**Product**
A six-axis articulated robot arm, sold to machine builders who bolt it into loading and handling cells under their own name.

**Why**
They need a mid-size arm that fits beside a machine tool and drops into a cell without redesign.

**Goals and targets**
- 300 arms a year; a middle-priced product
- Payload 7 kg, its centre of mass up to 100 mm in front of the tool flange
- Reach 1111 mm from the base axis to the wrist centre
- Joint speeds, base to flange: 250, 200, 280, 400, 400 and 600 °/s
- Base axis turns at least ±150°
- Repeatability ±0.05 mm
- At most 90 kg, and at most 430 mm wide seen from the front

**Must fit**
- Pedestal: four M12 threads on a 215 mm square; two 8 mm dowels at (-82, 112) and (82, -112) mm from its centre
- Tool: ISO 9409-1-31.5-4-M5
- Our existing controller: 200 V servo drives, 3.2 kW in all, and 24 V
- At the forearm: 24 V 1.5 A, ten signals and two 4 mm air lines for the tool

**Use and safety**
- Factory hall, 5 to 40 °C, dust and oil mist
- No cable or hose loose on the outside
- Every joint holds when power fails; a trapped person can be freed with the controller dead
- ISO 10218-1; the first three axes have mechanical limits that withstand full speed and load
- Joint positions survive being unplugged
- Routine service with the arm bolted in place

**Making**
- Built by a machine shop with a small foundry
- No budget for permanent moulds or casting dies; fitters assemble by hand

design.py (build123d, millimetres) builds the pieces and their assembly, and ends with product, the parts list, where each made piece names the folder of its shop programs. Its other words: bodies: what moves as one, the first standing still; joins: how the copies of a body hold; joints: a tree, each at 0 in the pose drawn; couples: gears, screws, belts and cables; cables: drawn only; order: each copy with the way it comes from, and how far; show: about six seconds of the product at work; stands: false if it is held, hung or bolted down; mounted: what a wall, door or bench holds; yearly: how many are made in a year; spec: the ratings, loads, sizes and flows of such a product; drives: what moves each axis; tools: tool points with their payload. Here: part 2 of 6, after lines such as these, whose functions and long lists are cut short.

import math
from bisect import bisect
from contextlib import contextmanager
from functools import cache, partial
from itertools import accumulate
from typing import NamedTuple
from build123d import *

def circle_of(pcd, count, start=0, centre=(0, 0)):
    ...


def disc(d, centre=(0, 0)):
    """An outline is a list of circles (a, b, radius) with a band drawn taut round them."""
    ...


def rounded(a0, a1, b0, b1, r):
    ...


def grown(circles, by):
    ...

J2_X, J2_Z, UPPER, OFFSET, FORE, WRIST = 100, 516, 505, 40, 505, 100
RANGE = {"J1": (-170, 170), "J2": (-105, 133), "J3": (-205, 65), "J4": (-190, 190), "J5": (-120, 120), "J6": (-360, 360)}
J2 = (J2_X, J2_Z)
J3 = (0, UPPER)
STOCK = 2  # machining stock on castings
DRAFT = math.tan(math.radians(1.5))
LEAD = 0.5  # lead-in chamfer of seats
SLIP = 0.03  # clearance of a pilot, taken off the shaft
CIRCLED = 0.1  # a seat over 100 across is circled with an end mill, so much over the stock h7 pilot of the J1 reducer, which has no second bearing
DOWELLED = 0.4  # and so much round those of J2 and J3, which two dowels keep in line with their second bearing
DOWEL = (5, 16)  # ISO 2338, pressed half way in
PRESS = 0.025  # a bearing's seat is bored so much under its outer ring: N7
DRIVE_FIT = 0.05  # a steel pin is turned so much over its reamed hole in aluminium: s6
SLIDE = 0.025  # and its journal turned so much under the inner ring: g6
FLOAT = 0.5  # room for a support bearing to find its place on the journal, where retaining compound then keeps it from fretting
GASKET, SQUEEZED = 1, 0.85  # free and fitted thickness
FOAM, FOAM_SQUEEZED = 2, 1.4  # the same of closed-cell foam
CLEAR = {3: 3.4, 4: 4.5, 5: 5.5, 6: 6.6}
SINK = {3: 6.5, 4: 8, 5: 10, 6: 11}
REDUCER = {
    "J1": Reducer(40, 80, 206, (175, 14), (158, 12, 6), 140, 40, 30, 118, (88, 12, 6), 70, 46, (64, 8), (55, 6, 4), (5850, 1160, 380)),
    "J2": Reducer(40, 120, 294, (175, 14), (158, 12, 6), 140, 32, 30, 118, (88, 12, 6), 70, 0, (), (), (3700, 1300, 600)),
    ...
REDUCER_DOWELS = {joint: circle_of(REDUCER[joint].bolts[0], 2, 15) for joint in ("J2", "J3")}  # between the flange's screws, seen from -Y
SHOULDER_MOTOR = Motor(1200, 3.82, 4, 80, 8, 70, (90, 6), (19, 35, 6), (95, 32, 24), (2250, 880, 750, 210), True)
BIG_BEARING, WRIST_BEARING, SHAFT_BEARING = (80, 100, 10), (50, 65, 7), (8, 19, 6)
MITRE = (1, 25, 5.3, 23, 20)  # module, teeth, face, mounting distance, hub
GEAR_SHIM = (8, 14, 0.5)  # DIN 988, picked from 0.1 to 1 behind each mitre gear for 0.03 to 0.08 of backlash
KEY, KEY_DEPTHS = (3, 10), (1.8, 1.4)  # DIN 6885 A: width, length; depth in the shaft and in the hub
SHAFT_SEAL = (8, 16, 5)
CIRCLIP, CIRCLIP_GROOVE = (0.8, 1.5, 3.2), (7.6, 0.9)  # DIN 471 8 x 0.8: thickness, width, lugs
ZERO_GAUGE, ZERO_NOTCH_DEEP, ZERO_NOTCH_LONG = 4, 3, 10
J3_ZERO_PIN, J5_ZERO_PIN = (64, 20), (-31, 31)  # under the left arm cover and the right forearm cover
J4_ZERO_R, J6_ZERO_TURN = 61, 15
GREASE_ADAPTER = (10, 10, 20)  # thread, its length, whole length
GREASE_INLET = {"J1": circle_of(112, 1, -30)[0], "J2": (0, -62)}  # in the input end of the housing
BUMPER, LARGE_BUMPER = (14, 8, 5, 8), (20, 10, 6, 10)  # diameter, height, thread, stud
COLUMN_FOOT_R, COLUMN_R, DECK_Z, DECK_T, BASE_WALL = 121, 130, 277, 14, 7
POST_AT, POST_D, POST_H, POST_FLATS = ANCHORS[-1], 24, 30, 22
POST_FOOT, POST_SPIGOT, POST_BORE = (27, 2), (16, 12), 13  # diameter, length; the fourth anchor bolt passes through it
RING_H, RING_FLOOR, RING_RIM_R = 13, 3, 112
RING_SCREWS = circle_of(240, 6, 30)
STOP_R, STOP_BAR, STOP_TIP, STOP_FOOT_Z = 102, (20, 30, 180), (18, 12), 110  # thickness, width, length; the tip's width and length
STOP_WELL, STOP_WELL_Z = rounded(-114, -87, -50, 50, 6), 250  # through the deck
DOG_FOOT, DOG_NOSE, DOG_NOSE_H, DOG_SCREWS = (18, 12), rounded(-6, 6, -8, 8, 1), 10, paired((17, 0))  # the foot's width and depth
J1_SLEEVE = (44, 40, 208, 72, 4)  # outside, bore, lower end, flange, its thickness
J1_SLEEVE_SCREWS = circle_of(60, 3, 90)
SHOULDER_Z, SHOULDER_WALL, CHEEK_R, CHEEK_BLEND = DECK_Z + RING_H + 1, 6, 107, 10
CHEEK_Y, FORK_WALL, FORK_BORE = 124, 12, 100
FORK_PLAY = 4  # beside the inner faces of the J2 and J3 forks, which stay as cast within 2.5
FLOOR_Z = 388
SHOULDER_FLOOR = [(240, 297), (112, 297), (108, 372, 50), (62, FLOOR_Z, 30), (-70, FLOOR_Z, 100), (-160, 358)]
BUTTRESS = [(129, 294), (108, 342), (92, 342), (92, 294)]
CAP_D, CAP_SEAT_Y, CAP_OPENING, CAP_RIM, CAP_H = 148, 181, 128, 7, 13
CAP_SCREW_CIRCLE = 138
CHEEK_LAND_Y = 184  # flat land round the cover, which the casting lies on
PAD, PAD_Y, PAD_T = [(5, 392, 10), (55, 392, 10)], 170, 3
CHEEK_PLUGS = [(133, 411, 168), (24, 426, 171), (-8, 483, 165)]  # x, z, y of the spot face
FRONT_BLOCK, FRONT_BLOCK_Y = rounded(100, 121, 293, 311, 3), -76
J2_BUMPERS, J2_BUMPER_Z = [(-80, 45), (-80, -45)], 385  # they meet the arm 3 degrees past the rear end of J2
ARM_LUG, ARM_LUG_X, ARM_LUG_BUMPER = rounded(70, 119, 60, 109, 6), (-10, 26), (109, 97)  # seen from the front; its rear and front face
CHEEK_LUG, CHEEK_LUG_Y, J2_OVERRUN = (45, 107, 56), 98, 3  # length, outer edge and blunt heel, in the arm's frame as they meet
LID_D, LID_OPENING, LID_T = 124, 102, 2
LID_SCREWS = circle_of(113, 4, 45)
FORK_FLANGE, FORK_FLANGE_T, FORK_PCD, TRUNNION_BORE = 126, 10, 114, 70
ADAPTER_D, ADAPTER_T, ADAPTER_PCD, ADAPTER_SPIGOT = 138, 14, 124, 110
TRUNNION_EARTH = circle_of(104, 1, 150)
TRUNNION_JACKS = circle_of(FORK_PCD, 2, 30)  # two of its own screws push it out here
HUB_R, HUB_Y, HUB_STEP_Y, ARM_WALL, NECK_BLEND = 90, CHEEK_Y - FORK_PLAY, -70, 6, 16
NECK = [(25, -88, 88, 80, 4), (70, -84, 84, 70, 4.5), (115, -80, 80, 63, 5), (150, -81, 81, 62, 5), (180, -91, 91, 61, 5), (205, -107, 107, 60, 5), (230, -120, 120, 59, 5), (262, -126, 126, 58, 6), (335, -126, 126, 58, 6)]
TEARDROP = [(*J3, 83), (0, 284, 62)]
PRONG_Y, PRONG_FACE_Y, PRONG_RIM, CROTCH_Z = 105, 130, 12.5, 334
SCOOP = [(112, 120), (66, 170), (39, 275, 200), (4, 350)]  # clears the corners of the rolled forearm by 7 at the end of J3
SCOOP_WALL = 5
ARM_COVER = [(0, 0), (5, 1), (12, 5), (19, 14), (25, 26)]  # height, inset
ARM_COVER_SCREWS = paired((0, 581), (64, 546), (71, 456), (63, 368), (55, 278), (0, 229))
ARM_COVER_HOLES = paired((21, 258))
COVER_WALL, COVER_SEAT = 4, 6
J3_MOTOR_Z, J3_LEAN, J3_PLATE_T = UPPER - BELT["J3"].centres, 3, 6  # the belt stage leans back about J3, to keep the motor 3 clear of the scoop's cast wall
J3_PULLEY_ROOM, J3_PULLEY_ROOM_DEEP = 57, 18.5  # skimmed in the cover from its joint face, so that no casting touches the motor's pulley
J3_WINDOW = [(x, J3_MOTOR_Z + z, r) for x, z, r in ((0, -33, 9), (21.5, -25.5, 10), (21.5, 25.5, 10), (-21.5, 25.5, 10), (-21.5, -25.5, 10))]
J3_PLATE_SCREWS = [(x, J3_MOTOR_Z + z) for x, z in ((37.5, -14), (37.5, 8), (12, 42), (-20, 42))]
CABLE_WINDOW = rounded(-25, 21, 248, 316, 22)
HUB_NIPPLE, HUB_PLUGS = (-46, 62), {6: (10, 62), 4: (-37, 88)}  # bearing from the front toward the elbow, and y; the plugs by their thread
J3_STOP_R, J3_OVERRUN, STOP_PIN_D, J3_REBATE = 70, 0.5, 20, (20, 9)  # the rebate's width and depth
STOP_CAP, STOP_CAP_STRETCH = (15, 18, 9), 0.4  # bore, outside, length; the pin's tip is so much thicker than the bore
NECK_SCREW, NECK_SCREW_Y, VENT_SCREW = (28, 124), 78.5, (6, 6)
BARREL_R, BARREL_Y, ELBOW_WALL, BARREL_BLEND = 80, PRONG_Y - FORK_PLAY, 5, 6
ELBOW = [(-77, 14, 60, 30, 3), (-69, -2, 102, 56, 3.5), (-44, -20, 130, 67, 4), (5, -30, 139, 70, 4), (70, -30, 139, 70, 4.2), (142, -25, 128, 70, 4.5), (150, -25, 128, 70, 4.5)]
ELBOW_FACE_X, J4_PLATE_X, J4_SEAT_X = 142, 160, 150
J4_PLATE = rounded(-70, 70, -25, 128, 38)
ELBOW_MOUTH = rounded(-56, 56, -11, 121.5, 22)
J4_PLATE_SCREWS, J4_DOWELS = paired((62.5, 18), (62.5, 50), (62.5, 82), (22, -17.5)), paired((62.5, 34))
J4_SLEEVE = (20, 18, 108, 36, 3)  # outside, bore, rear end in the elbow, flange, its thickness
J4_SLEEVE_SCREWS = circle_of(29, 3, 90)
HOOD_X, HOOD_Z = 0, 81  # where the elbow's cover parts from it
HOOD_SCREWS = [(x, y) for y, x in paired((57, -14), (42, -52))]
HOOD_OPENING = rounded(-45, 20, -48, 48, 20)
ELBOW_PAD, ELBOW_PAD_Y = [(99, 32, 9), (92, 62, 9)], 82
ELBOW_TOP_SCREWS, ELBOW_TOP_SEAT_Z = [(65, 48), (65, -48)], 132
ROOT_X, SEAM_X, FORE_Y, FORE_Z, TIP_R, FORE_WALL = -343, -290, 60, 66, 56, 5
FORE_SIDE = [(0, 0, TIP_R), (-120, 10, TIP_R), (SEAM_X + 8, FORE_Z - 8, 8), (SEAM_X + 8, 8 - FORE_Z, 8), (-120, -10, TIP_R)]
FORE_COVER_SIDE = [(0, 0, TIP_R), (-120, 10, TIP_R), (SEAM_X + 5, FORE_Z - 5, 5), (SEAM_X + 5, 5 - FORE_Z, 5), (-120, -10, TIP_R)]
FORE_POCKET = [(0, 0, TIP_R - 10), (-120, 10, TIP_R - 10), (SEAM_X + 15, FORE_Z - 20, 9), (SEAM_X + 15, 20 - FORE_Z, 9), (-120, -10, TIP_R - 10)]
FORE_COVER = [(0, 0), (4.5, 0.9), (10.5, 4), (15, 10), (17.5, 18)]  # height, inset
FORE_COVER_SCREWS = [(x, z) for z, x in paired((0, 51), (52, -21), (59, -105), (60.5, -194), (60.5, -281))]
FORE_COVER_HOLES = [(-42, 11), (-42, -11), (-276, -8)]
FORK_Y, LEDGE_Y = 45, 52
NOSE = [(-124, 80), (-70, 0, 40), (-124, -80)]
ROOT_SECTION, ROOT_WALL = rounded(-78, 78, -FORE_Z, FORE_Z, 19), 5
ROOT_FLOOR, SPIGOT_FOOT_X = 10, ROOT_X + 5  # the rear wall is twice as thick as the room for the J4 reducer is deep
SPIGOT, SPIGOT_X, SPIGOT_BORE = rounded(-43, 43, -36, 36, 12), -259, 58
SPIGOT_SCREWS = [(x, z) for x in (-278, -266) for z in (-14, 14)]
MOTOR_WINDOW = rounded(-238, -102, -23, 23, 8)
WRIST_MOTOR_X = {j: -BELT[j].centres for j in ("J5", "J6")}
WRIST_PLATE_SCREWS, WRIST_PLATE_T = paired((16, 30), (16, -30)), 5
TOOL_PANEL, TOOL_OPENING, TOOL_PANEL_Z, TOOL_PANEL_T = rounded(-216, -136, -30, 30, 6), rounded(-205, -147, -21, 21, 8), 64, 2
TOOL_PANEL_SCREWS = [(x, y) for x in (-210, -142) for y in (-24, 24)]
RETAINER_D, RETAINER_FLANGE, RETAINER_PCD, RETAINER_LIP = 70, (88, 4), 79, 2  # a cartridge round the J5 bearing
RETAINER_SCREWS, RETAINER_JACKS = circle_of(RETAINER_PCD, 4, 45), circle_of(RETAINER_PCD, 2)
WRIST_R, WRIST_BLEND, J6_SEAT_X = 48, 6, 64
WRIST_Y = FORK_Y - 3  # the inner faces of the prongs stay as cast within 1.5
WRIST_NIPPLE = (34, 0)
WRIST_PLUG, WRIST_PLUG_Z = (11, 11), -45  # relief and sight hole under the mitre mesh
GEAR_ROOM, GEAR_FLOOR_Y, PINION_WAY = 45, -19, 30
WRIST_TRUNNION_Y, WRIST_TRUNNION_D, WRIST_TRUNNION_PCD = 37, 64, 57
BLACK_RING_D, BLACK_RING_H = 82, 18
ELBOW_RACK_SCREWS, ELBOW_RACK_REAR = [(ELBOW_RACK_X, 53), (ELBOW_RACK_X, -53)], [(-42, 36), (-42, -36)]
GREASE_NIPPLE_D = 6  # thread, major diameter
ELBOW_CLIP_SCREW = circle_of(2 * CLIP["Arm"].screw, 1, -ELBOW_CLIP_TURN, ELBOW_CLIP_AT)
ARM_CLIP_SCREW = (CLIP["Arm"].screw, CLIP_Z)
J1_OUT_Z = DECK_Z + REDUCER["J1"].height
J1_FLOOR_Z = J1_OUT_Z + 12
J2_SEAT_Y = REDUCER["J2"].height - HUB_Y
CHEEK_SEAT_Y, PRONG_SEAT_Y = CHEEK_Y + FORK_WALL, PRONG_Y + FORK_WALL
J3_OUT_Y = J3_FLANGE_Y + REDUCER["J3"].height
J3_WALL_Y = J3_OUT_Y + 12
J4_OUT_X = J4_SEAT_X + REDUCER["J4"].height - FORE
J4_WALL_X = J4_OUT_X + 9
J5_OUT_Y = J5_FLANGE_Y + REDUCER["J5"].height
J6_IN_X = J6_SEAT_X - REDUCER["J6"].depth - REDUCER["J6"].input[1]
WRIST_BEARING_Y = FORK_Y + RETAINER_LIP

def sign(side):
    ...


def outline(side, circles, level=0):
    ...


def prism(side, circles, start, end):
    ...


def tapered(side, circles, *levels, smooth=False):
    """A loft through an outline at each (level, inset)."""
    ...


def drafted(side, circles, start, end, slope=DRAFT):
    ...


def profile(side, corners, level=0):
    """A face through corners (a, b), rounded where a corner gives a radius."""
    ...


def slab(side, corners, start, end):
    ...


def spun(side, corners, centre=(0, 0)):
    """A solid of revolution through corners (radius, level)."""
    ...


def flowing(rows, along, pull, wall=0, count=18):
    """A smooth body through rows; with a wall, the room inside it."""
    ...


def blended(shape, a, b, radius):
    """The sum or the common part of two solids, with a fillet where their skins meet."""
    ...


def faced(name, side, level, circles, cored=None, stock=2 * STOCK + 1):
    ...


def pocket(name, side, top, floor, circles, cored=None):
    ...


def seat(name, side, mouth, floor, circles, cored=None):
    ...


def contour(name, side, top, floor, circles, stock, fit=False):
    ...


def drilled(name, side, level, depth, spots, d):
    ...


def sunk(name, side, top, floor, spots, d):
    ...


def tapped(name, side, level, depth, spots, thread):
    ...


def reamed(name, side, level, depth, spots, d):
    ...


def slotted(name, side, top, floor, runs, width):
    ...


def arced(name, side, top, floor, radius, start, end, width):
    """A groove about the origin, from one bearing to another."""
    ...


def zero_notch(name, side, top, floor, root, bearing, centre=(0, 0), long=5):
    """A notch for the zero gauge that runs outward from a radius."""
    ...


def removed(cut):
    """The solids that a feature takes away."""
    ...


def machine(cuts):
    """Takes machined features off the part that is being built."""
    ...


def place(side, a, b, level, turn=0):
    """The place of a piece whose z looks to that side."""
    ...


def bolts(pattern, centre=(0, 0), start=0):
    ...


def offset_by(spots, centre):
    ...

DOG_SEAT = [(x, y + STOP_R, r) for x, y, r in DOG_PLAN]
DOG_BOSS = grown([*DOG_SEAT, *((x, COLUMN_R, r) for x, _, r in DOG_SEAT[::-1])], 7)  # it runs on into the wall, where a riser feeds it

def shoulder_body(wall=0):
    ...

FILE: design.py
@cache
def shoulder_gap(wall=0):
    """The room between the cheeks, over a domed floor."""
    def side_view(y):
        rise = abs(y) * DRAFT - wall
        floor = [(x + rise * (z < FLOOR_Z - 5) * (1 if x > 0 else -1), z + rise, *(v + rise for v in r)) for x, z, *r in SHOULDER_FLOOR]
        return profile("Y", [*floor, (-20, 640 - rise), (225 - rise, 640 - rise)], y).outer_wire()

    width = CHEEK_Y + wall
    front_view = slab("X", [(-width, 670), (-width, 295 - wall, 115 + wall), (width, 295 - wall, 115 + wall), (width, 670)], -200, 270)
    return Solid.make_loft([side_view(y) for y in (-140, 0, 140)], True) & front_view


def shoulder_bosses():
    """The pointed buttress in front, and the block beside it."""
    sections = [profile("Y", [(x - abs(y) * 0.3 * (x > 100), z - abs(y) * 1.15 * (z > 300)) for x, z in BUTTRESS], y).outer_wire() for y in (-36, 0, 36)]
    return [Solid.make_loft(sections, True), drafted("Y", FRONT_BLOCK, -40, FRONT_BLOCK_Y)]


def cheek_lug():
    """It stands square to the bumper that meets it, clear of the arm's hub."""
    face, (long, edge, heel) = ARM_LUG_X[1] + LARGE_BUMPER[1], CHEEK_LUG
    block = slab("Y", [(face, heel), (face, edge, 3), (face + long, edge - 22, 8), (face + long, heel)], CHEEK_LUG_Y, CHEEK_Y + 3)
    return Pos(J2_X, 0, J2_Z) * Rot(0, RANGE["J2"][1] + J2_OVERRUN, 0) * (block - prism("Y", disc(2 * (HUB_R + FORK_PLAY)), 0, 2 * CHEEK_Y))


def fork_core():
    return shoulder_gap() - [*shoulder_bosses(), cheek_lug()]


@cache
def shoulder_outside():
    with BuildPart() as shoulder:
        add(shoulder_body())
        add(prism("Y", disc(700, J2), -CHEEK_LAND_Y, CHEEK_LAND_Y), mode=Mode.INTERSECT)
        add(shoulder_bosses())
        for k in (1, -1):
            add(tapered("Y", PAD, (k * 125, -7), (k * (PAD_Y + STOCK), -1.5)))
        add(prism("Z", disc(400), SHOULDER_Z - STOCK - 20, SHOULDER_Z - STOCK), mode=Mode.SUBTRACT)
    return shoulder.part


@cache
def shoulder_room():
    floor = [(0, 270), (170, 270), (170, SHOULDER_Z + 7), (102, SHOULDER_Z + 7), (92, SHOULDER_Z + 15), (74, J1_FLOOR_Z - 5), (60, J1_FLOOR_Z + STOCK), (0, J1_FLOOR_Z + STOCK)]
    with BuildPart() as room:
        add(shoulder_body(SHOULDER_WALL))
        add(shoulder_gap(SHOULDER_WALL), mode=Mode.SUBTRACT)
        add(spun("Z", floor), mode=Mode.SUBTRACT)
        add(prism("Z", DOG_BOSS, SHOULDER_Z, SHOULDER_Z + DOG_FOOT[1] + 18), mode=Mode.SUBTRACT)
        add([prism("Z", disc(18, p), J2_BUMPER_Z - 15, J2_BUMPER_Z) for p in J2_BUMPERS], mode=Mode.SUBTRACT)
        add(prism("Z", disc(LID_D + 4), FLOOR_Z - 10, FLOOR_Z + 5), mode=Mode.SUBTRACT)
        for k in (1, -1):
            add(spun("Y", [(0, k * CHEEK_Y), (76, k * CHEEK_Y), (66, k * (CHEEK_SEAT_Y + STOCK)), (0, k * (CHEEK_SEAT_Y + STOCK))], J2), mode=Mode.SUBTRACT)
            add(spun("Y", [(0, k * (CAP_SEAT_Y - 10)), (78, k * (CAP_SEAT_Y - 10)), (90, k * 200), (0, k * 200)], J2), mode=Mode.SUBTRACT)
            inner, opening, recess = FORK_BORE / 2 - STOCK, CAP_OPENING / 2 - STOCK, CAP_D / 2 + 1 - STOCK
            steps = [(inner, CHEEK_Y - 4), (inner, 150), (opening, 150), (opening, CAP_SEAT_Y + STOCK), (recess, CAP_SEAT_Y + STOCK), (recess - 1, 215)]
            add(spun("Y", [(0, k * (CHEEK_Y - 4)), *((r, k * y) for r, y in steps), (0, k * 215)], J2))
        add(prism("Z", disc(LID_OPENING - 2 * STOCK), FLOOR_Z - 20, FLOOR_Z + 10))
        add(spun("Z", [(0, 280), (88, 280), (88, SHOULDER_Z + 6), (70, SHOULDER_Z + 6), (70, J1_OUT_Z - 4), (20, J1_OUT_Z - 4), (20, J1_FLOOR_Z + 10), (0, J1_FLOOR_Z + 10)]))
    return room.part


def shoulder_cuts():
    unit, cuts = REDUCER["J1"], []
    for side, count, bored in (("-Y", 12, ()), ("+Y", 6, (CHEEK_SEAT_Y, -CHEEK_SEAT_Y - 1))):  # one pass of the boring head finishes both fork bores
        k = sign(side)
        cuts += [
            pocket("recess of the cover", side, k * (CHEEK_LAND_Y + 1), k * CAP_SEAT_Y, disc(CAP_D + 2, J2), disc(CAP_OPENING - 2 * STOCK, J2)),
            pocket("flange seat", side, k * (CAP_SEAT_Y + 1), k * CHEEK_SEAT_Y, disc(CAP_OPENING, J2), disc(FORK_BORE - 2 * STOCK, J2)),
            seat("fork bore", side, k * CHEEK_SEAT_Y, k * (CHEEK_Y - 1), disc(FORK_BORE, J2), disc(FORK_BORE - 2 * STOCK, J2))._replace(bored=bored),
            tapped("flange", side, k * CHEEK_SEAT_Y, FORK_WALL + 2, circle_of(FORK_PCD, count, 0, J2), 6),
            tapped("cover", side, k * CAP_SEAT_Y, 11.5, circle_of(CAP_SCREW_CIRCLE, 4, 0, J2), 4),
            faced("pad", side, k * PAD_Y, grown(PAD, 3)),
            tapped("pad", side, k * PAD_Y, 12, [p[:2] for p in PAD], 6),
            *(cut for x, z, y in CHEEK_PLUGS for cut in (sunk("spot face", side, k * (y + 12), k * y, [(x, z)], 7), tapped("plug", side, k * y, 12, [(x, z)], 4))),
        ]
    return [
        faced("underside", "-Z", SHOULDER_Z, disc(2 * COLUMN_R + 6), disc(176)),
        pocket("room for the flange screws", "-Z", SHOULDER_Z - 1, SHOULDER_Z + 8, disc(180), disc(140)),
        pocket("room for the reducer", "-Z", SHOULDER_Z + 7, J1_OUT_Z - 2, disc(unit.body + 4), disc(40)),
        seat("pilot of the output", "-Z", J1_OUT_Z - 2, J1_OUT_Z, disc(unit.output + CIRCLED), disc(40)),
        seat("bore for the sleeve", "-Z", J1_OUT_Z, J1_FLOOR_Z + 3, disc(J1_SLEEVE[0]), disc(40)),
        drilled("output screws", "-Z", J1_OUT_Z, 15, bolts(unit.output_bolts), CLEAR[6]),
        seat("seat of the stop dog", "-Z", SHOULDER_Z, SHOULDER_Z + DOG_FOOT[1], DOG_SEAT),
        tapped("stop dog", "-Z", SHOULDER_Z + DOG_FOOT[1], 12, [p[:2] for p in DOG_SEAT], 6),
        zero_notch("J1", "-Z", SHOULDER_Z, SHOULDER_Z + ZERO_NOTCH_LONG, COLUMN_R - ZERO_NOTCH_DEEP, 90),
        slotted("zero notch of J2", "+Z", J2_Z + CHEEK_R + 1, J2_Z + CHEEK_R - ZERO_NOTCH_DEEP, [((J2_X, -HUB_Y), (J2_X, -CHEEK_Y - ZERO_NOTCH_LONG + ZERO_GAUGE / 2))], ZERO_GAUGE),
        sunk("seats of the bumpers", "+Z", FLOOR_Z + 4, J2_BUMPER_Z, J2_BUMPERS, BUMPER[0] + 1),
        tapped("bumpers", "+Z", J2_BUMPER_Z, BUMPER[3] + 1.5, J2_BUMPERS, BUMPER[2]),
        pocket("seat of the lid", "+Z", FLOOR_Z + 6, FLOOR_Z - LID_T - SQUEEZED, disc(LID_D + 1), disc(LID_OPENING - 2 * STOCK)),
        pocket("seat of the output screws", "+Z", FLOOR_Z, J1_FLOOR_Z, disc(LID_OPENING), disc(40)),
        tapped("lid", "+Z", FLOOR_Z - LID_T - SQUEEZED, 13.5, LID_SCREWS, 4),
        tapped("sleeve", "+Z", J1_FLOOR_Z, 7.5, J1_SLEEVE_SCREWS, 4),
        *cuts,
    ]


def make_shoulder():
    with BuildPart() as shoulder:
        add(shoulder_outside())
        add(fork_core(), mode=Mode.SUBTRACT)
        add(shoulder_room(), mode=Mode.SUBTRACT)
        machine(shoulder_cuts())
    return shoulder.part


# ---------------------------------------------------------------- Upper arm

def leaned(shape):
    """Spots or an outline of the J3 belt stage, in the arm's own frame."""
    c, s = math.cos(math.radians(J3_LEAN)), math.sin(math.radians(J3_LEAN))
    return [(x * c + (z - UPPER) * s, UPPER + (z - UPPER) * c - x * s, *r) for x, z, *r in shape]


def fork_gap(wall=0):
    """The room between the prongs, and the scoop in front that the folded forearm swings into."""
    def crotch(x, drop):
        w, z = PRONG_Y + wall + abs(x) * DRAFT * 0.7, CROTCH_Z - wall - drop
        return profile("X", [(-w, 640), (-w, z, 36 + wall), (w, z, 36 + wall), (w, 640)], x).outer_wire()

    def notch(x):
        w, z = PRONG_Y - 1.5 + wall + x * DRAFT * 0.7, 178 - wall - x * DRAFT
        return profile("X", [(-w, 400), (-w, z + 114, 120), (-35, z, 45), (35, z, 45), (w, z + 114, 120), (w, 400)], x).outer_wire()

    ramp = slab("Y", [*((x - min(wall, SCOOP_WALL), z, *r) for x, z, *r in SCOOP), (115, SCOOP[-1][1])], -120, 120)
    return [Solid.make_loft([crotch(-110, 30), crotch(0, 0), crotch(110, 8)], True), ramp & Solid.make_loft([notch(10), notch(120)], True)]


@cache
def upper_arm_outside():
    end = HUB_Y + STOCK
    hub = spun("Y", [(0, -end), (CHEEK_R, -end), (CHEEK_R, HUB_STEP_Y - 4, 10), (HUB_R, HUB_STEP_Y + 8, 14), (HUB_R, end), (0, end)])
    neck = flowing(NECK, "+Z", "+X")
    with BuildPart() as arm:
        add(blended(hub + neck, hub, neck, NECK_BLEND))
        add(tapered("X", ARM_LUG, *((x, abs(x) * DRAFT) for x in (ARM_LUG_X[0], 0, ARM_LUG_X[1]))))
        add(prism("Y", TEARDROP, -PRONG_FACE_Y - STOCK, PRONG_FACE_Y + STOCK))
        add(fork_gap(), mode=Mode.SUBTRACT)
    return arm.part


@cache
def upper_arm_room():
    unit, end, floor = REDUCER["J2"], HUB_Y + 10, PRONG_SEAT_Y + STOCK
    inner, seat_r, recess, neck_r = HUB_R - ARM_WALL, unit.body / 2 - STOCK, unit.flange[0] / 2 + 9, BIG_BEARING[1] / 2 - 3 - STOCK
    with BuildPart() as room:
        add(flowing(NECK, "+Z", "+X", ARM_WALL))
        add(prism("Y", rounded(-100, 100, 50, 330, 10), -PRONG_Y - 2, PRONG_Y + 2), mode=Mode.INTERSECT)
        add(fork_gap(ARM_WALL), mode=Mode.SUBTRACT)
        add([prism("Y", disc(12, p), -PRONG_SEAT_Y, 18 - PRONG_SEAT_Y) for p in leaned(J3_PLATE_SCREWS)], mode=Mode.SUBTRACT)
        add(prism("Y", disc(2 * CHEEK_R), -end, HUB_STEP_Y + 6), mode=Mode.SUBTRACT)
        add(spun("Y", [(0, -end), (recess, -end), (recess, J2_SEAT_Y - STOCK, 4), (seat_r, J2_SEAT_Y - STOCK), (seat_r, J2_SEAT_Y + 18), (inner, HUB_STEP_Y + 14, 10), (inner, HUB_Y - 14, 8), (neck_r, HUB_Y - 14), (neck_r, end), (0, end)]))
        add(hub_port(*HUB_NIPPLE) * prism("Z", disc(20), -GREASE_ADAPTER[1], 0), mode=Mode.SUBTRACT)
        for k, window, bore in ((-1, leaned(J3_WINDOW), REDUCER["J3"].body), (1, CABLE_WINDOW, FORK_BORE)):
            add(prism("Y", grown(TEARDROP, -PRONG_RIM - STOCK), k * floor, k * (PRONG_FACE_Y + 10)))
            add(prism("Y", grown(window, -STOCK), k * 85, k * (floor + 1)))
            add(prism("Y", disc(bore - 2 * STOCK, J3), k * (PRONG_Y - 1), k * (floor + 1)))
    return room.part


def upper_arm_cuts():
    j2, j3, cuts = REDUCER["J2"], REDUCER["J3"], []
    for side, window, bore in (("-Y", leaned(J3_WINDOW), j3.body + DOWELLED), ("+Y", CABLE_WINDOW, FORK_BORE)):
        k = sign(side)
        cuts += [
            faced("face of the prong", side, k * PRONG_FACE_Y, grown(TEARDROP, 1), grown(TEARDROP, -PRONG_RIM - STOCK)),
            pocket("pocket of the prong", side, k * (PRONG_FACE_Y + 1), k * PRONG_SEAT_Y, grown(TEARDROP, -PRONG_RIM)),
            pocket("window", side, k * (PRONG_SEAT_Y + 1), k * 85, window, grown(window, -STOCK)),
            seat("J3 bore", side, k * PRONG_SEAT_Y, k * (PRONG_Y - 1), disc(bore, J3), disc(bore - 2 * STOCK, J3)),
            tapped("cover", side, k * PRONG_FACE_Y, 11, ARM_COVER_SCREWS, 4),
        ]
    return [
        faced("end of the hub", "-Y", -HUB_Y, disc(2 * CHEEK_R + 2), disc(j2.flange[0] + 18)),
        pocket("seat of the J2 reducer", "-Y", -HUB_Y - 1, J2_SEAT_Y, disc(j2.flange[0] + 4), disc(j2.body - 2 * STOCK)),
        seat("bore for the J2 reducer", "-Y", J2_SEAT_Y, J2_SEAT_Y + 22, disc(j2.body + DOWELLED), disc(j2.body - 2 * STOCK)),
        tapped("J2 reducer", "-Y", J2_SEAT_Y, 12.5, bolts(j2.bolts), j2.bolts[2]),
        reamed("dowels of the J2 reducer", "-Y", J2_SEAT_Y, DOWEL[1] / 2, REDUCER_DOWELS["J2"], DOWEL[0]),
        zero_notch("J2", "-Y", -HUB_Y, ZERO_NOTCH_LONG - HUB_Y, CHEEK_R - ZERO_NOTCH_DEEP, 90),
        faced("end of the hub", "+Y", HUB_Y, disc(2 * HUB_R + 2), disc(BIG_BEARING[1] - 10)),
        pocket("shoulder of the bearing", "+Y", HUB_Y + 1, HUB_Y - 15, disc(BIG_BEARING[1] - 6), disc(BIG_BEARING[1] - 10)),
        seat("seat of the J2 bearing", "+Y", HUB_Y, HUB_Y - BIG_BEARING[2], disc(BIG_BEARING[1] - PRESS), disc(BIG_BEARING[1] - 6)),
        pocket("room for the corner of the J3 motor", "-Y", -PRONG_FACE_Y - 1, -PRONG_SEAT_Y, grown(leaned([*J3_WINDOW[-2:], J3_WINDOW[0]]), 1)),
        *cuts,
        tapped("J3 reducer", "-Y", -PRONG_SEAT_Y, FORK_WALL + 2, bolts(j3.bolts, J3), j3.bolts[2]),
        reamed("dowels of the J3 reducer", "-Y", -PRONG_SEAT_Y, DOWEL[1] / 2, offset_by(REDUCER_DOWELS["J3"], J3), DOWEL[0]),
        tapped("J3 motor plate", "-Y", -PRONG_SEAT_Y, 9.5, leaned(J3_PLATE_SCREWS), 5),
        tapped("trunnion", "+Y", PRONG_SEAT_Y, FORK_WALL + 2, circle_of(FORK_PCD, 6, 0, J3), 6),
        tapped("cable clip", "+Y", PRONG_SEAT_Y, 7.5, [ARM_CLIP_SCREW], 5),
        reamed("zero pin hole of J3", "+Y", PRONG_SEAT_Y, FORK_WALL + 2, offset_by([J3_ZERO_PIN], J3), ZERO_GAUGE),
        reamed("stop pin", "+Y", PRONG_SEAT_Y, FORK_WALL + 2, [(0, UPPER - J3_STOP_R)], STOP_PIN_D),
        sunk("spot face on the neck", "+Y", NECK_SCREW_Y + 4, NECK_SCREW_Y, [NECK_SCREW], 12),
        tapped("vent screw", "+Y", NECK_SCREW_Y, 8, [NECK_SCREW], 6),
    ]


def hub_port(bearing, y):
    """A radial port on the arm's hub, looking outward."""
    return Rot(0, 90 - bearing, 0) * Pos(0, y, HUB_R)


ARM_LUG_SEAT = place("+X", *ARM_LUG_BUMPER, ARM_LUG_X[1])
HUB_TAPS = [(hub_port(*HUB_NIPPLE), GREASE_ADAPTER[0], GREASE_ADAPTER[1] + 4), *((hub_port(*port), size, ARM_WALL + 3) for size, port in HUB_PLUGS.items()),
            (ARM_LUG_SEAT, LARGE_BUMPER[2], LARGE_BUMPER[3] + 2)]  # drilled in a jig: place, thread, depth


def make_upper_arm():
    with BuildPart() as arm:
        add(upper_arm_outside())
        add(upper_arm_room(), mode=Mode.SUBTRACT)
        machine(upper_arm_cuts())
        add([at * removed(tapped("port", "+Z", 0, depth, [(0, 0)], size))[0] for at, size, depth in HUB_TAPS], mode=Mode.SUBTRACT)
    return arm.part


def cover_room(circles, levels, screws, boss):
    """The hollow of a cover that stands on z = 0, with bosses at its screws."""
    top, reach = levels[-1]
    inside = [(-STOCK - 1, COVER_WALL - 0.4), *((h * (top - COVER_WALL) / top, COVER_WALL + inset * (reach - 2) / reach) for h, inset in levels[1:])]
    with BuildPart() as room:
        add(tapered("Z", circles, *inside, smooth=True))
        add([tapered("Z", disc(boss, p), (-STOCK - 2, 0), (top, -1)) for p in screws], mode=Mode.SUBTRACT)
    return room.part


def arm_cover_outside():
    return tapered("Z", TEARDROP, (-STOCK, -0.15), *ARM_COVER[1:], smooth=True)


def arm_cover_room():
    return cover_room(TEARDROP, ARM_COVER, ARM_COVER_SCREWS, 11)


def arm_cover_cuts():
    top = ARM_COVER[-1][0]
    return [
        faced("joint face", "-Z", 0, grown(TEARDROP, 1), grown(TEARDROP, -14)),
        pocket("room for the J3 motor pulley", "-Z", J3_PULLEY_ROOM_DEEP - 2 * STOCK, J3_PULLEY_ROOM_DEEP, leaned(disc(J3_PULLEY_ROOM, (0, J3_MOTOR_Z)))),
        drilled("screw holes", "-Z", 0, COVER_SEAT + 1, ARM_COVER_SCREWS, CLEAR[4]),
        sunk("counterbores", "+Z", top, COVER_SEAT, ARM_COVER_SCREWS, SINK[4]),
        tapped("plugs", "+Z", top, COVER_WALL + 2, ARM_COVER_HOLES, 4),
    ]


def make_arm_cover():
    with BuildPart() as cover:
        add(arm_cover_outside())
        add(arm_cover_room(), mode=Mode.SUBTRACT)
        machine(arm_cover_cuts())
    return cover.part


# ---------------------------------------------------------------- Elbow

@cache
def elbow_skin(wall=0):
    return flowing(ELBOW, "+X", "-Y", wall)


def hood_notch(stock=0):
    return slab("Y", [(HOOD_X - stock, HOOD_Z + stock), (HOOD_X - stock, 160), (-100, 160), (-100, HOOD_Z + stock)], -90, 90)


@cache
def elbow_outside():
    end, lean = BARREL_Y + STOCK, 1.4 * DRAFT * BARREL_Y
    barrel = spun("Y", [(0, -end), (BARREL_R - lean, -end), (BARREL_R, 0), (BARREL_R - lean, end), (0, end)])
    with BuildPart() as elbow:
        add(blended(barrel + elbow_skin(), barrel, elbow_skin(), BARREL_BLEND))
        add(prism("X", disc(300), ELBOW_FACE_X + STOCK, 170), mode=Mode.SUBTRACT)
        for k in (1, -1):
            add(tapered("Y", ELBOW_PAD, (k * 60, -2), (k * (ELBOW_PAD_Y + STOCK), 0)))
        add(tapered("Y", disc(2 * BARREL_R - 18), (-end - 1, 0), (J3_OUT_Y - 2 - STOCK, 2)), mode=Mode.SUBTRACT)  # well of the J3 reducer
    return elbow.part


@cache
def elbow_room():
    inner, neck_r = BARREL_R - ELBOW_WALL - 3, BIG_BEARING[1] / 2 - 3 - STOCK
    with BuildPart() as room:
        add(elbow_skin(ELBOW_WALL))
        add(prism("Y", rounded(-62, ELBOW_FACE_X - 12, -60, 160, 5), -90, 90), mode=Mode.INTERSECT)
        add(spun("Y", [(0, J3_WALL_Y), (inner, J3_WALL_Y), (inner, BARREL_Y - 16, 6), (neck_r, BARREL_Y - 16), (neck_r, BARREL_Y + 10), (0, BARREL_Y + 10)]))
        add(prism("Y", disc(2 * BARREL_R), -90, J3_WALL_Y + STOCK), mode=Mode.SUBTRACT)  # wall for the J3 output
        add(prism("Z", rounded(-90, HOOD_X - 2, -90, 90, 5), HOOD_Z - 12, HOOD_Z + 5) - prism("Z", HOOD_OPENING, 0, 160), mode=Mode.SUBTRACT)  # rim under the cover
        add([prism("Z", disc(12, p), ELBOW_TOP_SEAT_Z - 10, 160) for p in ELBOW_TOP_SCREWS], mode=Mode.SUBTRACT)
        add(prism("X", grown(ELBOW_MOUTH, -STOCK), ELBOW_FACE_X - 14, ELBOW_FACE_X + 10))
    return room.part

def elbow_cuts():
    unit, (wide, deep) = REDUCER["J3"], J3_REBATE
    rear, front = RANGE["J3"][0] - 8, RANGE["J3"][1] + J3_OVERRUN - math.degrees((wide - STOP_CAP[1]) / 2 / J3_STOP_R)
    return [
        faced("end of the barrel", "-Y", -BARREL_Y, disc(2 * BARREL_R + 2), disc(2 * BARREL_R - 22)),
        pocket("floor of the well", "-Y", J3_OUT_Y - 6, J3_OUT_Y - 2, disc(unit.body + 5)),
        seat("pilot of the J3 output", "-Y", J3_OUT_Y - 2, J3_OUT_Y, disc(unit.output)),
        drilled("output screws", "-Y", J3_OUT_Y, 15, bolts(unit.output_bolts), CLEAR[5]),
        faced("end of the barrel", "+Y", BARREL_Y, disc(2 * BARREL_R + 2), disc(BIG_BEARING[1] - 10)),
        pocket("shoulder of the bearing", "+Y", BARREL_Y + 1, BARREL_Y - 17, disc(BIG_BEARING[1] - 6), disc(BIG_BEARING[1] - 10)),
        seat("seat of the J3 bearing", "+Y", BARREL_Y, BARREL_Y - BIG_BEARING[2], disc(BIG_BEARING[1] - PRESS), disc(BIG_BEARING[1] - 6)),
        arced("rebate for the stop", "+Y", BARREL_Y, BARREL_Y - deep, J3_STOP_R, rear - 90, front - 90, wide),
        sunk("seats of the output screws", "+Y", J3_WALL_Y + 4, J3_WALL_Y, bolts(unit.output_bolts), 13),
        sunk("seat of the clip post", "+Y", J3_WALL_Y + 4, J3_WALL_Y, ELBOW_CLIP_SCREW, 10),
        tapped("clip post", "+Y", J3_WALL_Y, 14, ELBOW_CLIP_SCREW, 5),
        reamed("zero pin hole of J3", "+Y", BARREL_Y, 8, [J3_ZERO_PIN], ZERO_GAUGE),
        *(cut for side in ("+Y", "-Y") for cut in (
            sunk("pad", side, sign(side) * (ELBOW_PAD_Y + 4), sign(side) * ELBOW_PAD_Y, [p[:2] for p in ELBOW_PAD], 36),
            tapped("pad", side, sign(side) * ELBOW_PAD_Y, 9, [p[:2] for p in ELBOW_PAD], 6))),
        faced("front face", "+X", ELBOW_FACE_X, grown(J4_PLATE, 3), grown(ELBOW_MOUTH, -STOCK)),
        pocket("mouth", "+X", ELBOW_FACE_X + 1, ELBOW_FACE_X - 14, ELBOW_MOUTH, grown(ELBOW_MOUTH, -STOCK)),
        tapped("J4 plate", "+X", ELBOW_FACE_X, 11, J4_PLATE_SCREWS, 5),
        reamed("dowels", "+X", ELBOW_FACE_X, DOWEL[1] / 2, J4_DOWELS, DOWEL[0]),
        pocket("seat of the cover", "+Z", 145, HOOD_Z, rounded(-95, HOOD_X, -88, 88, 11)),
        tapped("cover", "+Z", HOOD_Z, 8.5, HOOD_SCREWS, 4),
        tapped("plug rack", "+Z", HOOD_Z, 7.5, ELBOW_RACK_SCREWS, 3),
        sunk("spot faces on top", "+Z", ELBOW_TOP_SEAT_Z + 8, ELBOW_TOP_SEAT_Z, ELBOW_TOP_SCREWS, 9),
        tapped("top screws", "+Z", ELBOW_TOP_SEAT_Z, 12, ELBOW_TOP_SCREWS, 4),
    ]


def make_elbow_housing():
    with BuildPart() as elbow:
        add(elbow_outside())
        add(hood_notch(STOCK), mode=Mode.SUBTRACT)
        add(elbow_room(), mode=Mode.SUBTRACT)
        machine(elbow_cuts())
    return elbow.part


HOOD_FRONT_X, HOOD_JOINT_Z = HOOD_X - FOAM_SQUEEZED, HOOD_Z + SQUEEZED
HOOD_HEAD_Z = HOOD_JOINT_Z + 8


def hood_block(low):
    front = HOOD_FRONT_X + STOCK
    return slab("Y", [(front + 58 * DRAFT * 0.7, low), (front - 22 * DRAFT * 0.7, low + 80), (-100, low + 80), (-100, low)], -90, 90)


def elbow_cover_outside():
    return elbow_skin() & hood_block(HOOD_JOINT_Z - STOCK)


def elbow_cover_room():
    with BuildPart() as room:
        add(elbow_skin(COVER_WALL))
        add(slab("Y", [(HOOD_X + 4, HOOD_Z - STOCK - 1), (HOOD_X + 4, 160), (-45, 160), (-69, HOOD_Z - STOCK - 1)], -90, 90), mode=Mode.INTERSECT)
        add([tapered("Z", [(x, y, 6.5), (1.2 * x, 1.2 * y, 6.5)], (HOOD_Z - STOCK - 2, 0), (150, -1.5)) for x, y in HOOD_SCREWS], mode=Mode.SUBTRACT)  # bosses
    return room.part


def elbow_cover_cuts():
    return [
        faced("joint face", "-Z", HOOD_JOINT_Z, rounded(-78, HOOD_X + 4, -72, 72, 2)),
        drilled("screw holes", "-Z", HOOD_JOINT_Z, 9, HOOD_SCREWS, CLEAR[4]),
        faced("front edge", "+X", HOOD_FRONT_X, rounded(-72, 72, HOOD_Z - 2, 142, 2)),
        slotted("notches for the heads", "+Z", 130, HOOD_HEAD_Z, [((x, y), (1.2 * x, 1.2 * y)) for x, y in HOOD_SCREWS], SINK[4]),
    ]


def make_elbow_cover():
    with BuildPart() as cover:
        add(elbow_cover_outside())
        add(elbow_cover_room(), mode=Mode.SUBTRACT)
        machine(elbow_cover_cuts())
    return cover.part


# ---------------------------------------------------------------- Forearm

def forearm_root_outside():
    with BuildPart() as root:
        add(tapered("X", ROOT_SECTION, (SEAM_X + STOCK, 0), (ROOT_X + 5, 1.2), (ROOT_X + 1, 2.6), (ROOT_X - STOCK, 6)))
        add(tapered("X", grown(SPIGOT, 1.5), (SPIGOT_X + STOCK, 0), (SPIGOT_FOOT_X, -2)))
    return root.part


def forearm_root_room():
    """The trough round the spigot, and the spigot's bore."""
    floor = ROOT_X + ROOT_FLOOR
    trough = tapered("X", grown(ROOT_SECTION, -ROOT_WALL), (SEAM_X + STOCK + 1, 0), (floor + 3, 1.8), (floor, 5))
    return [trough - tapered("X", grown(SPIGOT, 1.5), (SPIGOT_X + STOCK, 0), (SPIGOT_FOOT_X, -2)), drafted("X", disc(SPIGOT_BORE - 2 * STOCK), SPIGOT_X + STOCK + 1, J4_WALL_X + STOCK)]


def forearm_root_cuts():
    unit = REDUCER["J4"]
    return [
        faced("end of the spigot", "+X", SPIGOT_X, grown(SPIGOT, 3), disc(SPIGOT_BORE - 4)),
        contour("spigot and joint face", "+X", SPIGOT_X, SEAM_X, grown(SPIGOT, -SLIP / 2), 44, fit=True),
        pocket("seat of the output screws", "+X", SPIGOT_X + 1, J4_WALL_X, disc(SPIGOT_BORE)),
        tapped("sleeve", "+X", J4_WALL_X, 6, J4_SLEEVE_SCREWS, 3),
        faced("rear face", "-X", ROOT_X, ROOT_SECTION),
        pocket("room for the reducer", "-X", ROOT_X - 1, J4_OUT_X - 2, disc(unit.body + 4)),
        seat("pilot of the J4 output", "-X", J4_OUT_X - 2, J4_OUT_X, disc(unit.output)),
        seat("bore for the sleeve", "-X", J4_OUT_X, J4_WALL_X + 1, disc(J4_SLEEVE[0])),
        drilled("output screws", "-X", J4_OUT_X, 10, bolts(unit.output_bolts), CLEAR[4]),
        zero_notch("J4", "-X", ROOT_X, ROOT_X + 6, J4_ZERO_R - 2, -90, long=8),
        *(tapped("spigot", side, sign(side) * (SPIGOT[1][0] + SPIGOT[1][2]), 13, SPIGOT_SCREWS, 6) for side in ("+Y", "-Y")),
    ]


def make_forearm_root():
    with BuildPart() as root:
        add(forearm_root_outside())
        add(forearm_root_room(), mode=Mode.SUBTRACT)
        machine(forearm_root_cuts())
    return root.part


def wrist_gap(wall=0):
    """The room between the forearm's prongs, ending at a ridged nose."""
    nose = slab("Y", [(80, 80), *((x - wall * 1.2, z, *r) for x, z, *r in NOSE), (80, -80)], -60, 60)
    plans = [outline("Z", rounded(-150, 110, -FORK_Y - wall - abs(z) * DRAFT * 0.7, FORK_Y + wall + abs(z) * DRAFT * 0.7, 4), z) for z in (-90, 0, 90)]
    return nose & Solid.make_loft(plans, True)


@cache
def forearm_outside():
    with BuildPart() as arm:
        add(prism("Y", [(x - STOCK * (x < -200), z, r) for x, z, r in FORE_COVER_SIDE], -FORE_Y - STOCK, FORE_Y + STOCK))
        add(wrist_gap(), mode=Mode.SUBTRACT)
    return arm.part


@cache
def forearm_room():
    floor = LEDGE_Y + STOCK
    with BuildPart() as room:
        add(prism("Y", grown(FORE_SIDE, -FORE_WALL - 1), -FORK_Y - 1, FORK_Y + 1))
        add(wrist_gap(FORE_WALL), mode=Mode.SUBTRACT)
        add(prism("X", grown(SPIGOT, 6), SEAM_X, SPIGOT_X + 2), mode=Mode.SUBTRACT)  # socket for the root
        add(prism("Z", grown(TOOL_PANEL, 1), TOOL_PANEL_Z - 8, FORE_Z), mode=Mode.SUBTRACT)
        add(prism("X", grown(SPIGOT, -STOCK), SEAM_X - 10, SPIGOT_X + 3))
        add(prism("Y", grown(MOTOR_WINDOW, -STOCK), -floor - 1, floor + 1))
        for k, bore in ((-1, REDUCER["J5"].body), (1, RETAINER_D)):
            add(prism("Y", grown(FORE_POCKET, -STOCK), k * floor, k * (FORE_Y + 10)))
            add(prism("Y", disc(bore - 2 * STOCK), k * (FORK_Y - 1), k * (floor + 1)))
    return room.part


def wrist_plate_screws(joint):
    return [(WRIST_MOTOR_X[joint] + x, z) for x, z in WRIST_PLATE_SCREWS]


def forearm_cuts():
    unit, cuts = REDUCER["J5"], []
    for side, bore, joint in (("-Y", unit.body, "J5"), ("+Y", RETAINER_D, "J6")):
        k = sign(side)
        cuts += [
            faced("side face", side, k * FORE_Y, grown(FORE_COVER_SIDE, 3), grown(FORE_POCKET, -STOCK)),
            pocket("side pocket", side, k * (FORE_Y + 1), k * LEDGE_Y, FORE_POCKET),
            pocket("motor window", side, k * (LEDGE_Y + 1), k * (FORK_Y - 1), MOTOR_WINDOW, grown(MOTOR_WINDOW, -STOCK)),
            seat("J5 bore", side, k * LEDGE_Y, k * (FORK_Y - 1), disc(bore), disc(bore - 2 * STOCK)),
            tapped("cover", side, k * FORE_Y, 8, FORE_COVER_SCREWS, 3),
            tapped("motor plate", side, k * LEDGE_Y, 8, wrist_plate_screws(joint), 4),
            drilled("spigot screws", side, k * LEDGE_Y, 12, SPIGOT_SCREWS, CLEAR[6]),
        ]
    return [
        *cuts,
        tapped("J5 reducer", "-Y", -LEDGE_Y, 8, bolts(unit.bolts), 3),
        reamed("zero pin hole of J5", "-Y", -LEDGE_Y, 8, [J5_ZERO_PIN], ZERO_GAUGE),
        tapped("retainer", "+Y", LEDGE_Y, 8, RETAINER_SCREWS, 3),
        faced("rear face", "-X", SEAM_X, rounded(-64, 64, -68, 68, 3), grown(SPIGOT, -STOCK)),
        seat("socket", "-X", SEAM_X, SPIGOT_X + 3, SPIGOT, grown(SPIGOT, -STOCK)),
        pocket("seat of the tool panel", "+Z", FORE_Z + 1, TOOL_PANEL_Z - SQUEEZED, grown(TOOL_PANEL, 0.5)),
        pocket("opening", "+Z", FORE_Z, TOOL_PANEL_Z - 9, TOOL_OPENING),
        tapped("tool panel", "+Z", TOOL_PANEL_Z - SQUEEZED, 9, TOOL_PANEL_SCREWS, 3),
    ]


def make_forearm():
    with BuildPart() as arm:
        add(forearm_outside())
        add(forearm_room(), mode=Mode.SUBTRACT)
        machine(forearm_cuts())
    return arm.part


def forearm_cover_body(levels, wall):
    """Rounded along the top, bottom and tip; square at the rear, where the root carries its lines on."""
    long_side = [*FORE_COVER_SIDE[:2], (SEAM_X - 60, 10, TIP_R), (SEAM_X - 60, -10, TIP_R), FORE_COVER_SIDE[-1]]
    rear = slab("Y", [(SEAM_X + 0.3 + wall, -10), (SEAM_X + 1.2 + wall, 30), (90, 30), (90, -10)], -90, 90)
    return tapered("Z", long_side, *levels, smooth=True) & rear


def forearm_cover_outside():
    return forearm_cover_body([(-STOCK, -0.15), *FORE_COVER[1:]], 0)


def forearm_cover_room():
    (top, reach), wall = FORE_COVER[-1], COVER_WALL - 0.5
    inside = [(-STOCK - 1, wall), *((h * (top - wall) / top, wall + 0.3 + inset * (reach - 2) / reach) for h, inset in FORE_COVER[1:])]
    with BuildPart() as room:
        add(forearm_cover_body(inside, wall))
        add([tapered("Z", disc(9, p), (-STOCK - 2, 0), (top, -1)) for p in FORE_COVER_SCREWS], mode=Mode.SUBTRACT)
    return room.part


def forearm_cover_cuts():
    top = FORE_COVER[-1][0]
    return [
        faced("joint face", "-Z", 0, grown(FORE_COVER_SIDE, 2), grown(FORE_POCKET, -3)),
        drilled("screw holes", "-Z", 0, COVER_SEAT, FORE_COVER_SCREWS, CLEAR[3]),
        sunk("counterbores", "+Z", top, COVER_SEAT - 1, FORE_COVER_SCREWS, 6),
        tapped("plugs", "+Z", top, COVER_WALL + 2, FORE_COVER_HOLES, 4),
    ]


def make_forearm_cover():
    with BuildPart() as cover:
        add(forearm_cover_outside())
        add(forearm_cover_room(), mode=Mode.SUBTRACT)
        machine(forearm_cover_cuts())
    return cover.part


def wrist_body_cuts():
    j5, j6, flange = REDUCER["J5"], REDUCER["J6"], WRIST_TRUNNION_Y
    return [
        pocket("room for the J5 reducer", "-Y", -WRIST_Y - 1, J5_OUT_Y - 2, disc(j5.body + 2)),
        seat("pilot of the J5 output", "-Y", J5_OUT_Y - 2, J5_OUT_Y, disc(j5.output)),
        drilled("output screws", "-Y", J5_OUT_Y, 8, bolts(j5.output_bolts), CLEAR[3]),
        seat("seat of the trunnion", "+Y", WRIST_Y, flange, disc(WRIST_TRUNNION_D)),
        pocket("gear room", "+Y", flange + 1, GEAR_FLOOR_Y, disc(GEAR_ROOM)),
        tapped("trunnion", "+Y", flange, 8, circle_of(WRIST_TRUNNION_PCD, 6), 3),
        seat("pilot of the J6 reducer", "+X", J6_SEAT_X, J6_SEAT_X - j6.depth - 1, disc(j6.body)),
        pocket("way for the pinion", "+X", J6_SEAT_X - j6.depth, 12, disc(PINION_WAY)),
        tapped("J6 reducer", "+X", J6_SEAT_X, 10.5, bolts(j6.bolts), 3),
        reamed("zero pin hole of J5", "-Y", -WRIST_Y, 6, [J5_ZERO_PIN], ZERO_GAUGE),
        drilled("grease way", "+Z", BLACK_RING_D / 2, 29, [WRIST_NIPPLE], 4),
        tapped("grease nipple", "+Z", BLACK_RING_D / 2, 7.5, [WRIST_NIPPLE], GREASE_NIPPLE_D),
        sunk("seat of the plug", "-Z", -WRIST_R - 1, WRIST_PLUG_Z, [WRIST_PLUG], 10),
        drilled("sight hole", "-Z", WRIST_PLUG_Z, 32, [WRIST_PLUG], 6),
        tapped("plug", "-Z", WRIST_PLUG_Z, 10.5, [WRIST_PLUG], 8),
    ]


def make_wrist_body():
    barrel, nose = prism("Y", disc(2 * WRIST_R), -WRIST_Y - 10, WRIST_Y + 10), prism("X", disc(BLACK_RING_D), 0, J6_SEAT_X)
    with BuildPart() as wrist:
        add(blended(barrel + nose, barrel, nose, WRIST_BLEND))
        add(prism("Y", disc(4 * WRIST_R), -WRIST_Y, WRIST_Y), mode=Mode.INTERSECT)
        machine(wrist_body_cuts())
    return wrist.part


# ---------------------------------------------------------------- Turned pieces: corners (radius, z) and milled features

def broken(r, z, dr, dz, by=LEAD):
    """A chamfered corner, entered along z and left along r; swap the pair for the other way round."""
    return [(r, z + dz * by), (r + dr * by, z)]


def pilot_r(seat_d):
    """Radius of what slides into a seat."""
    return (seat_d - SLIP) / 2


def turned(corners, cuts=()):
    with BuildPart() as piece:
        revolve(profile("Y", corners), Axis.Z)
        machine(cuts)
    return piece.part


def corner_post_shape():
    (foot, thick), (spigot, long), r, bore = POST_FOOT, POST_SPIGOT, POST_D / 2, POST_BORE / 2
    tight = (spigot + DRIVE_FIT) / 2
    corners = [(bore, -long), *broken(tight, -long, -1, 1)[::-1], (tight, 0), (foot / 2, 0), (foot / 2, thick), (r, thick + (foot - POST_D) / 2), *broken(r, POST_H, -1, -1, 1), (bore, POST_H)]
    return corners, [slotted("flats", "+Z", POST_H, POST_H - 14, [((k * (POST_FLATS / 2 + 5), -8), (k * (POST_FLATS / 2 + 5), 8)) for k in (1, -1)], 10)]


def waist_ring_shape():
    bore, top = REDUCER["J1"].flange[0] / 2 + 0.1, RING_H
    corners = [*broken(bore, 0, 1, 1), (COLUMN_R, 0), *broken(COLUMN_R, top, -1, -1), (RING_RIM_R, top), (RING_RIM_R, RING_FLOOR), (bore, RING_FLOOR)]
    return corners, [drilled("screws", "+Z", top, top + 0.5, RING_SCREWS, CLEAR[5]), sunk("heads", "+Z", top + 1, top - 6, RING_SCREWS, SINK[5]),
                     pocket("gap for the stop", "+Z", top + 1, -0.5, [(x + 8 * (x > -STOP_R), y, r) for x, y, r in STOP_WELL]), zero_notch("J1", "+Z", top, -0.5, COLUMN_R - ZERO_NOTCH_DEEP, 0)]


STOP_PIN_BODY = FORK_WALL + FORK_PLAY - 1


def stop_pin_shape():
    r, tip, shoulder = (STOP_PIN_D + DRIVE_FIT) / 2, (STOP_CAP[0] + STOP_CAP_STRETCH) / 2, STOP_PIN_BODY
    return [(0, 0), *broken(r, 0, -1, 1)[::-1], *broken(r, shoulder, -1, -1, 1), (tip, shoulder), *broken(tip, shoulder + STOP_CAP[2], -1, -1), (0, shoulder + STOP_CAP[2])], []


def shoulder_cover_shape():
    r, spigot, screws = CAP_D / 2, CAP_OPENING / 2 - 0.1, circle_of(CAP_SCREW_CIRCLE, 4)
    corners = [(0, CAP_H - 4), (spigot - 24, CAP_H - 4), (spigot - 4, 4), (spigot - 4, -3), *broken(spigot, -3, -1, 1)[::-1], (spigot, 0), (r, 0), (r, CAP_RIM, 2), (r - 24, CAP_H, 80), (0, CAP_H)]
    return corners, [slotted("notches for the heads", "+Z", CAP_H, 4, [((x, y), (1.1 * x, 1.1 * y)) for x, y in screws], SINK[4]), drilled("screws", "+Z", 4, 4.5, screws, CLEAR[4])]


OUTPUT_HUB_FLOOR = FORK_FLANGE_T - 4  # under the heads of the output screws


def output_hub_shape():
    unit, nose, top = REDUCER["J2"], -FORK_WALL - FORK_PLAY, FORK_FLANGE_T
    pilot, spigot, bore, flange = pilot_r(FORK_BORE), pilot_r(unit.recess), unit.recess / 2 - 5, FORK_FLANGE / 2
    corners = [(bore, nose - 2.5), *broken(spigot, nose - 2.5, -1, 1)[::-1], (spigot, nose), *broken(pilot, nose, -1, 1, 1)[::-1], (pilot, 0), (flange, 0), *broken(flange, top, -1, -1), (50, top), (50, OUTPUT_HUB_FLOOR), (bore, OUTPUT_HUB_FLOOR)]
    return corners, [drilled("cheek screws", "+Z", top, top + 0.5, circle_of(FORK_PCD, 12), CLEAR[6]), drilled("output screws", "+Z", OUTPUT_HUB_FLOOR, OUTPUT_HUB_FLOOR - nose + 0.5, bolts(unit.output_bolts), CLEAR[6])]


def trunnion_shape():
    shoulder, top, bore, flange = FLOAT - FORK_WALL - FORK_PLAY, FORK_FLANGE_T, TRUNNION_BORE / 2, FORK_FLANGE / 2
    journal, pilot, end = (BIG_BEARING[0] - SLIDE) / 2, pilot_r(FORK_BORE), shoulder - BIG_BEARING[2] - 2 * FLOAT
    corners = [*broken(bore, end, 1, 1, 2), *broken(journal, end, -1, 1, 1)[::-1], (journal, shoulder), (journal + 3, shoulder), (journal + 3, -FORK_WALL), *broken(pilot, -FORK_WALL, -1, 1, 1)[::-1], (pilot, 0), (flange, 0), *broken(flange, top, -1, -1), (bore, top, 6)]
    return corners, [drilled("screws", "+Z", top, top + 0.5, circle_of(FORK_PCD, 6), CLEAR[6]), tapped("earth", "+Z", top, 6.5, TRUNNION_EARTH, 4),
                     tapped("jacking holes", "+Z", top, top + 2.5, TRUNNION_JACKS, 6)]


ADAPTER_GROOVE = (ADAPTER_SPIGOT / 2 - 1.5, ADAPTER_T + 1, ADAPTER_T + 4)  # root radius, from, to


def motor_adapter_shape():
    r, bore, spigot, top = ADAPTER_D / 2, SHOULDER_MOTOR.pilot / 2, pilot_r(ADAPTER_SPIGOT), ADAPTER_T + 6
    corners = [*broken(bore, 0, 1, 1), *broken(r, 0, -1, 1, 1)[::-1], (r, ADAPTER_T), (spigot, ADAPTER_T), *broken(spigot, top, -1, -1), (bore, top)]
    screws = circle_of(ADAPTER_PCD, 6)
    return corners, [drilled("screws", "-Z", 0, ADAPTER_T + 0.5, screws, CLEAR[6]), sunk("heads", "-Z", -1, 7, screws, SINK[6]), tapped("motor", "-Z", 0, 14, circle_of(SHOULDER_MOTOR.bolts[0], 4, 45), 6),
                     slotted("notch for the grease fitting", "-Z", 0, ADAPTER_T + 0.5, [(GREASE_INLET["J2"], (0, -r))], 12)]


def sleeve_shape(sizes, length, screws, thread):
    outside, bore, _, flange, thick = sizes
    r, flare = outside / 2 - 0.05, (outside - bore) / 8
    corners = [*broken(bore / 2, -length, 1, 1, flare), *broken(r, -length, -1, 1, flare)[::-1], (r, 0), (flange / 2, 0), (flange / 2, thick), (bore / 2, thick, 2)]
    return corners, [drilled("screws", "+Z", thick, thick + 0.5, screws, CLEAR[thread])]


def j1_cable_sleeve_shape():
    return sleeve_shape(J1_SLEEVE, J1_FLOOR_Z - J1_SLEEVE[2], J1_SLEEVE_SCREWS, 4)


def j4_cable_sleeve_shape():
    return sleeve_shape(J4_SLEEVE, FORE + J4_WALL_X - J4_SLEEVE[2], J4_SLEEVE_SCREWS, 3)


GEAR_BACK, COLLAR = MITRE[3] + GEAR_SHIM[2], 1.5
TRUNNION_END_Y = WRIST_BEARING_Y + WRIST_BEARING[2]
SHAFT_BEARING_Y = (GEAR_BACK + COLLAR, TRUNNION_END_Y - SHAFT_BEARING[2])
SEAL_Y = SHAFT_BEARING_Y[0] + SHAFT_BEARING[2] + 1


def wrist_trunnion_shape():
    (inner, outer), seat_r, wide = SHAFT_BEARING_Y, SHAFT_BEARING[1] / 2, SHAFT_BEARING[2]
    flange, journal, top = pilot_r(WRIST_TRUNNION_D), (WRIST_BEARING[0] - SLIDE) / 2, WRIST_TRUNNION_Y + 4
    seal_r, seal_end, shoulder = SHAFT_SEAL[1] / 2, SEAL_Y + SHAFT_SEAL[2], WRIST_BEARING_Y - FLOAT
    corners = [*broken(seat_r, inner, 1, 1, 0.3), (14, inner), (14, WRIST_TRUNNION_Y), *broken(flange, WRIST_TRUNNION_Y, -1, 1, 0.3)[::-1], (flange, top), (journal + 0.6, top), (journal + 0.6, shoulder), (journal, shoulder),
               *broken(journal, TRUNNION_END_Y, -1, -1), *broken(seat_r, TRUNNION_END_Y, 1, -1, 0.3)[::-1], (seat_r, outer), (seal_r - 1, outer), (seal_r - 1, seal_end), (seal_r, seal_end), *broken(seal_r, inner + wide, 1, 1, 0.3), (seat_r, inner + wide)]
    return corners, [drilled("screws", "-Z", WRIST_TRUNNION_Y, 4.3, circle_of(WRIST_TRUNNION_PCD, 6), 3.2)]


def bearing_retainer_shape():
    (flange, thick), r, seat_r = RETAINER_FLANGE, pilot_r(RETAINER_D), (WRIST_BEARING[1] - PRESS) / 2
    top, lip = LEDGE_Y + thick, WRIST_BEARING[1] / 2 - 2
    corners = [(lip, FORK_Y), *broken(r, FORK_Y, -1, 1)[::-1], (r, LEDGE_Y), (flange / 2, LEDGE_Y), *broken(flange / 2, top, -1, -1), *broken(seat_r, top, 1, -1)[::-1], (seat_r, WRIST_BEARING_Y), (lip, WRIST_BEARING_Y)]
    return corners, [drilled("screws", "+Z", top, thick + 0.5, RETAINER_SCREWS, CLEAR[3]), tapped("jacking holes", "+Z", top, thick + 1.6, RETAINER_JACKS, 4)]


GEAR_FRONT, CROSS_PULLEY_Y, CROSS_SHAFT_END = 10, 55.5, 71.5
GEAR_KEY_Z, PULLEY_KEY_Z = 17, 61.5  # the keys' middles
KEY_FLOOR = SHAFT_BEARING[0] / 2 - KEY_DEPTHS[0]
CROSS_SHAFT_GROOVE = (CIRCLIP_GROOVE[0] / 2, TRUNNION_END_Y, TRUNNION_END_Y + CIRCLIP_GROOVE[1])  # root radius, from, to


def keyways(*middles):
    """In an 8 mm shaft, facing x."""
    half = (KEY[1] - KEY[0]) / 2
    return slotted("keyway", "+X", SHAFT_BEARING[0] / 2, KEY_FLOOR, [((0, z - half), (0, z + half)) for z in middles], KEY[0])


def cross_shaft_shape():
    r = SHAFT_BEARING[0] / 2 - 0.005
    corners = [(0, GEAR_FRONT), *broken(r, GEAR_FRONT, -1, 1)[::-1], (r, GEAR_BACK), (5.5, GEAR_BACK), (5.5, GEAR_BACK + COLLAR), (r, GEAR_BACK + COLLAR), *broken(r, CROSS_SHAFT_END, -1, -1), (0, CROSS_SHAFT_END)]
    return corners, [keyways(GEAR_KEY_Z, PULLEY_KEY_Z)]


def pinion_shaft_shape():
    unit, r = REDUCER["J6"], SHAFT_BEARING[0] / 2 - 0.005
    pilot, back = unit.input[0] / 2, J6_IN_X - 4
    corners = [(0, GEAR_FRONT), *broken(r, GEAR_FRONT, -1, 1)[::-1], (r, GEAR_BACK), (5, GEAR_BACK), (5, back), (pilot + 2, back), (pilot + 2, J6_IN_X + 2), *broken(pilot, J6_IN_X + 2, 1, -1, 0.3)[::-1], (pilot, J6_IN_X), (0, J6_IN_X)]
    return corners, [drilled("screws", "+Z", J6_IN_X, 4.5, bolts(unit.input_bolts), 3.2), keyways(GEAR_KEY_Z)]
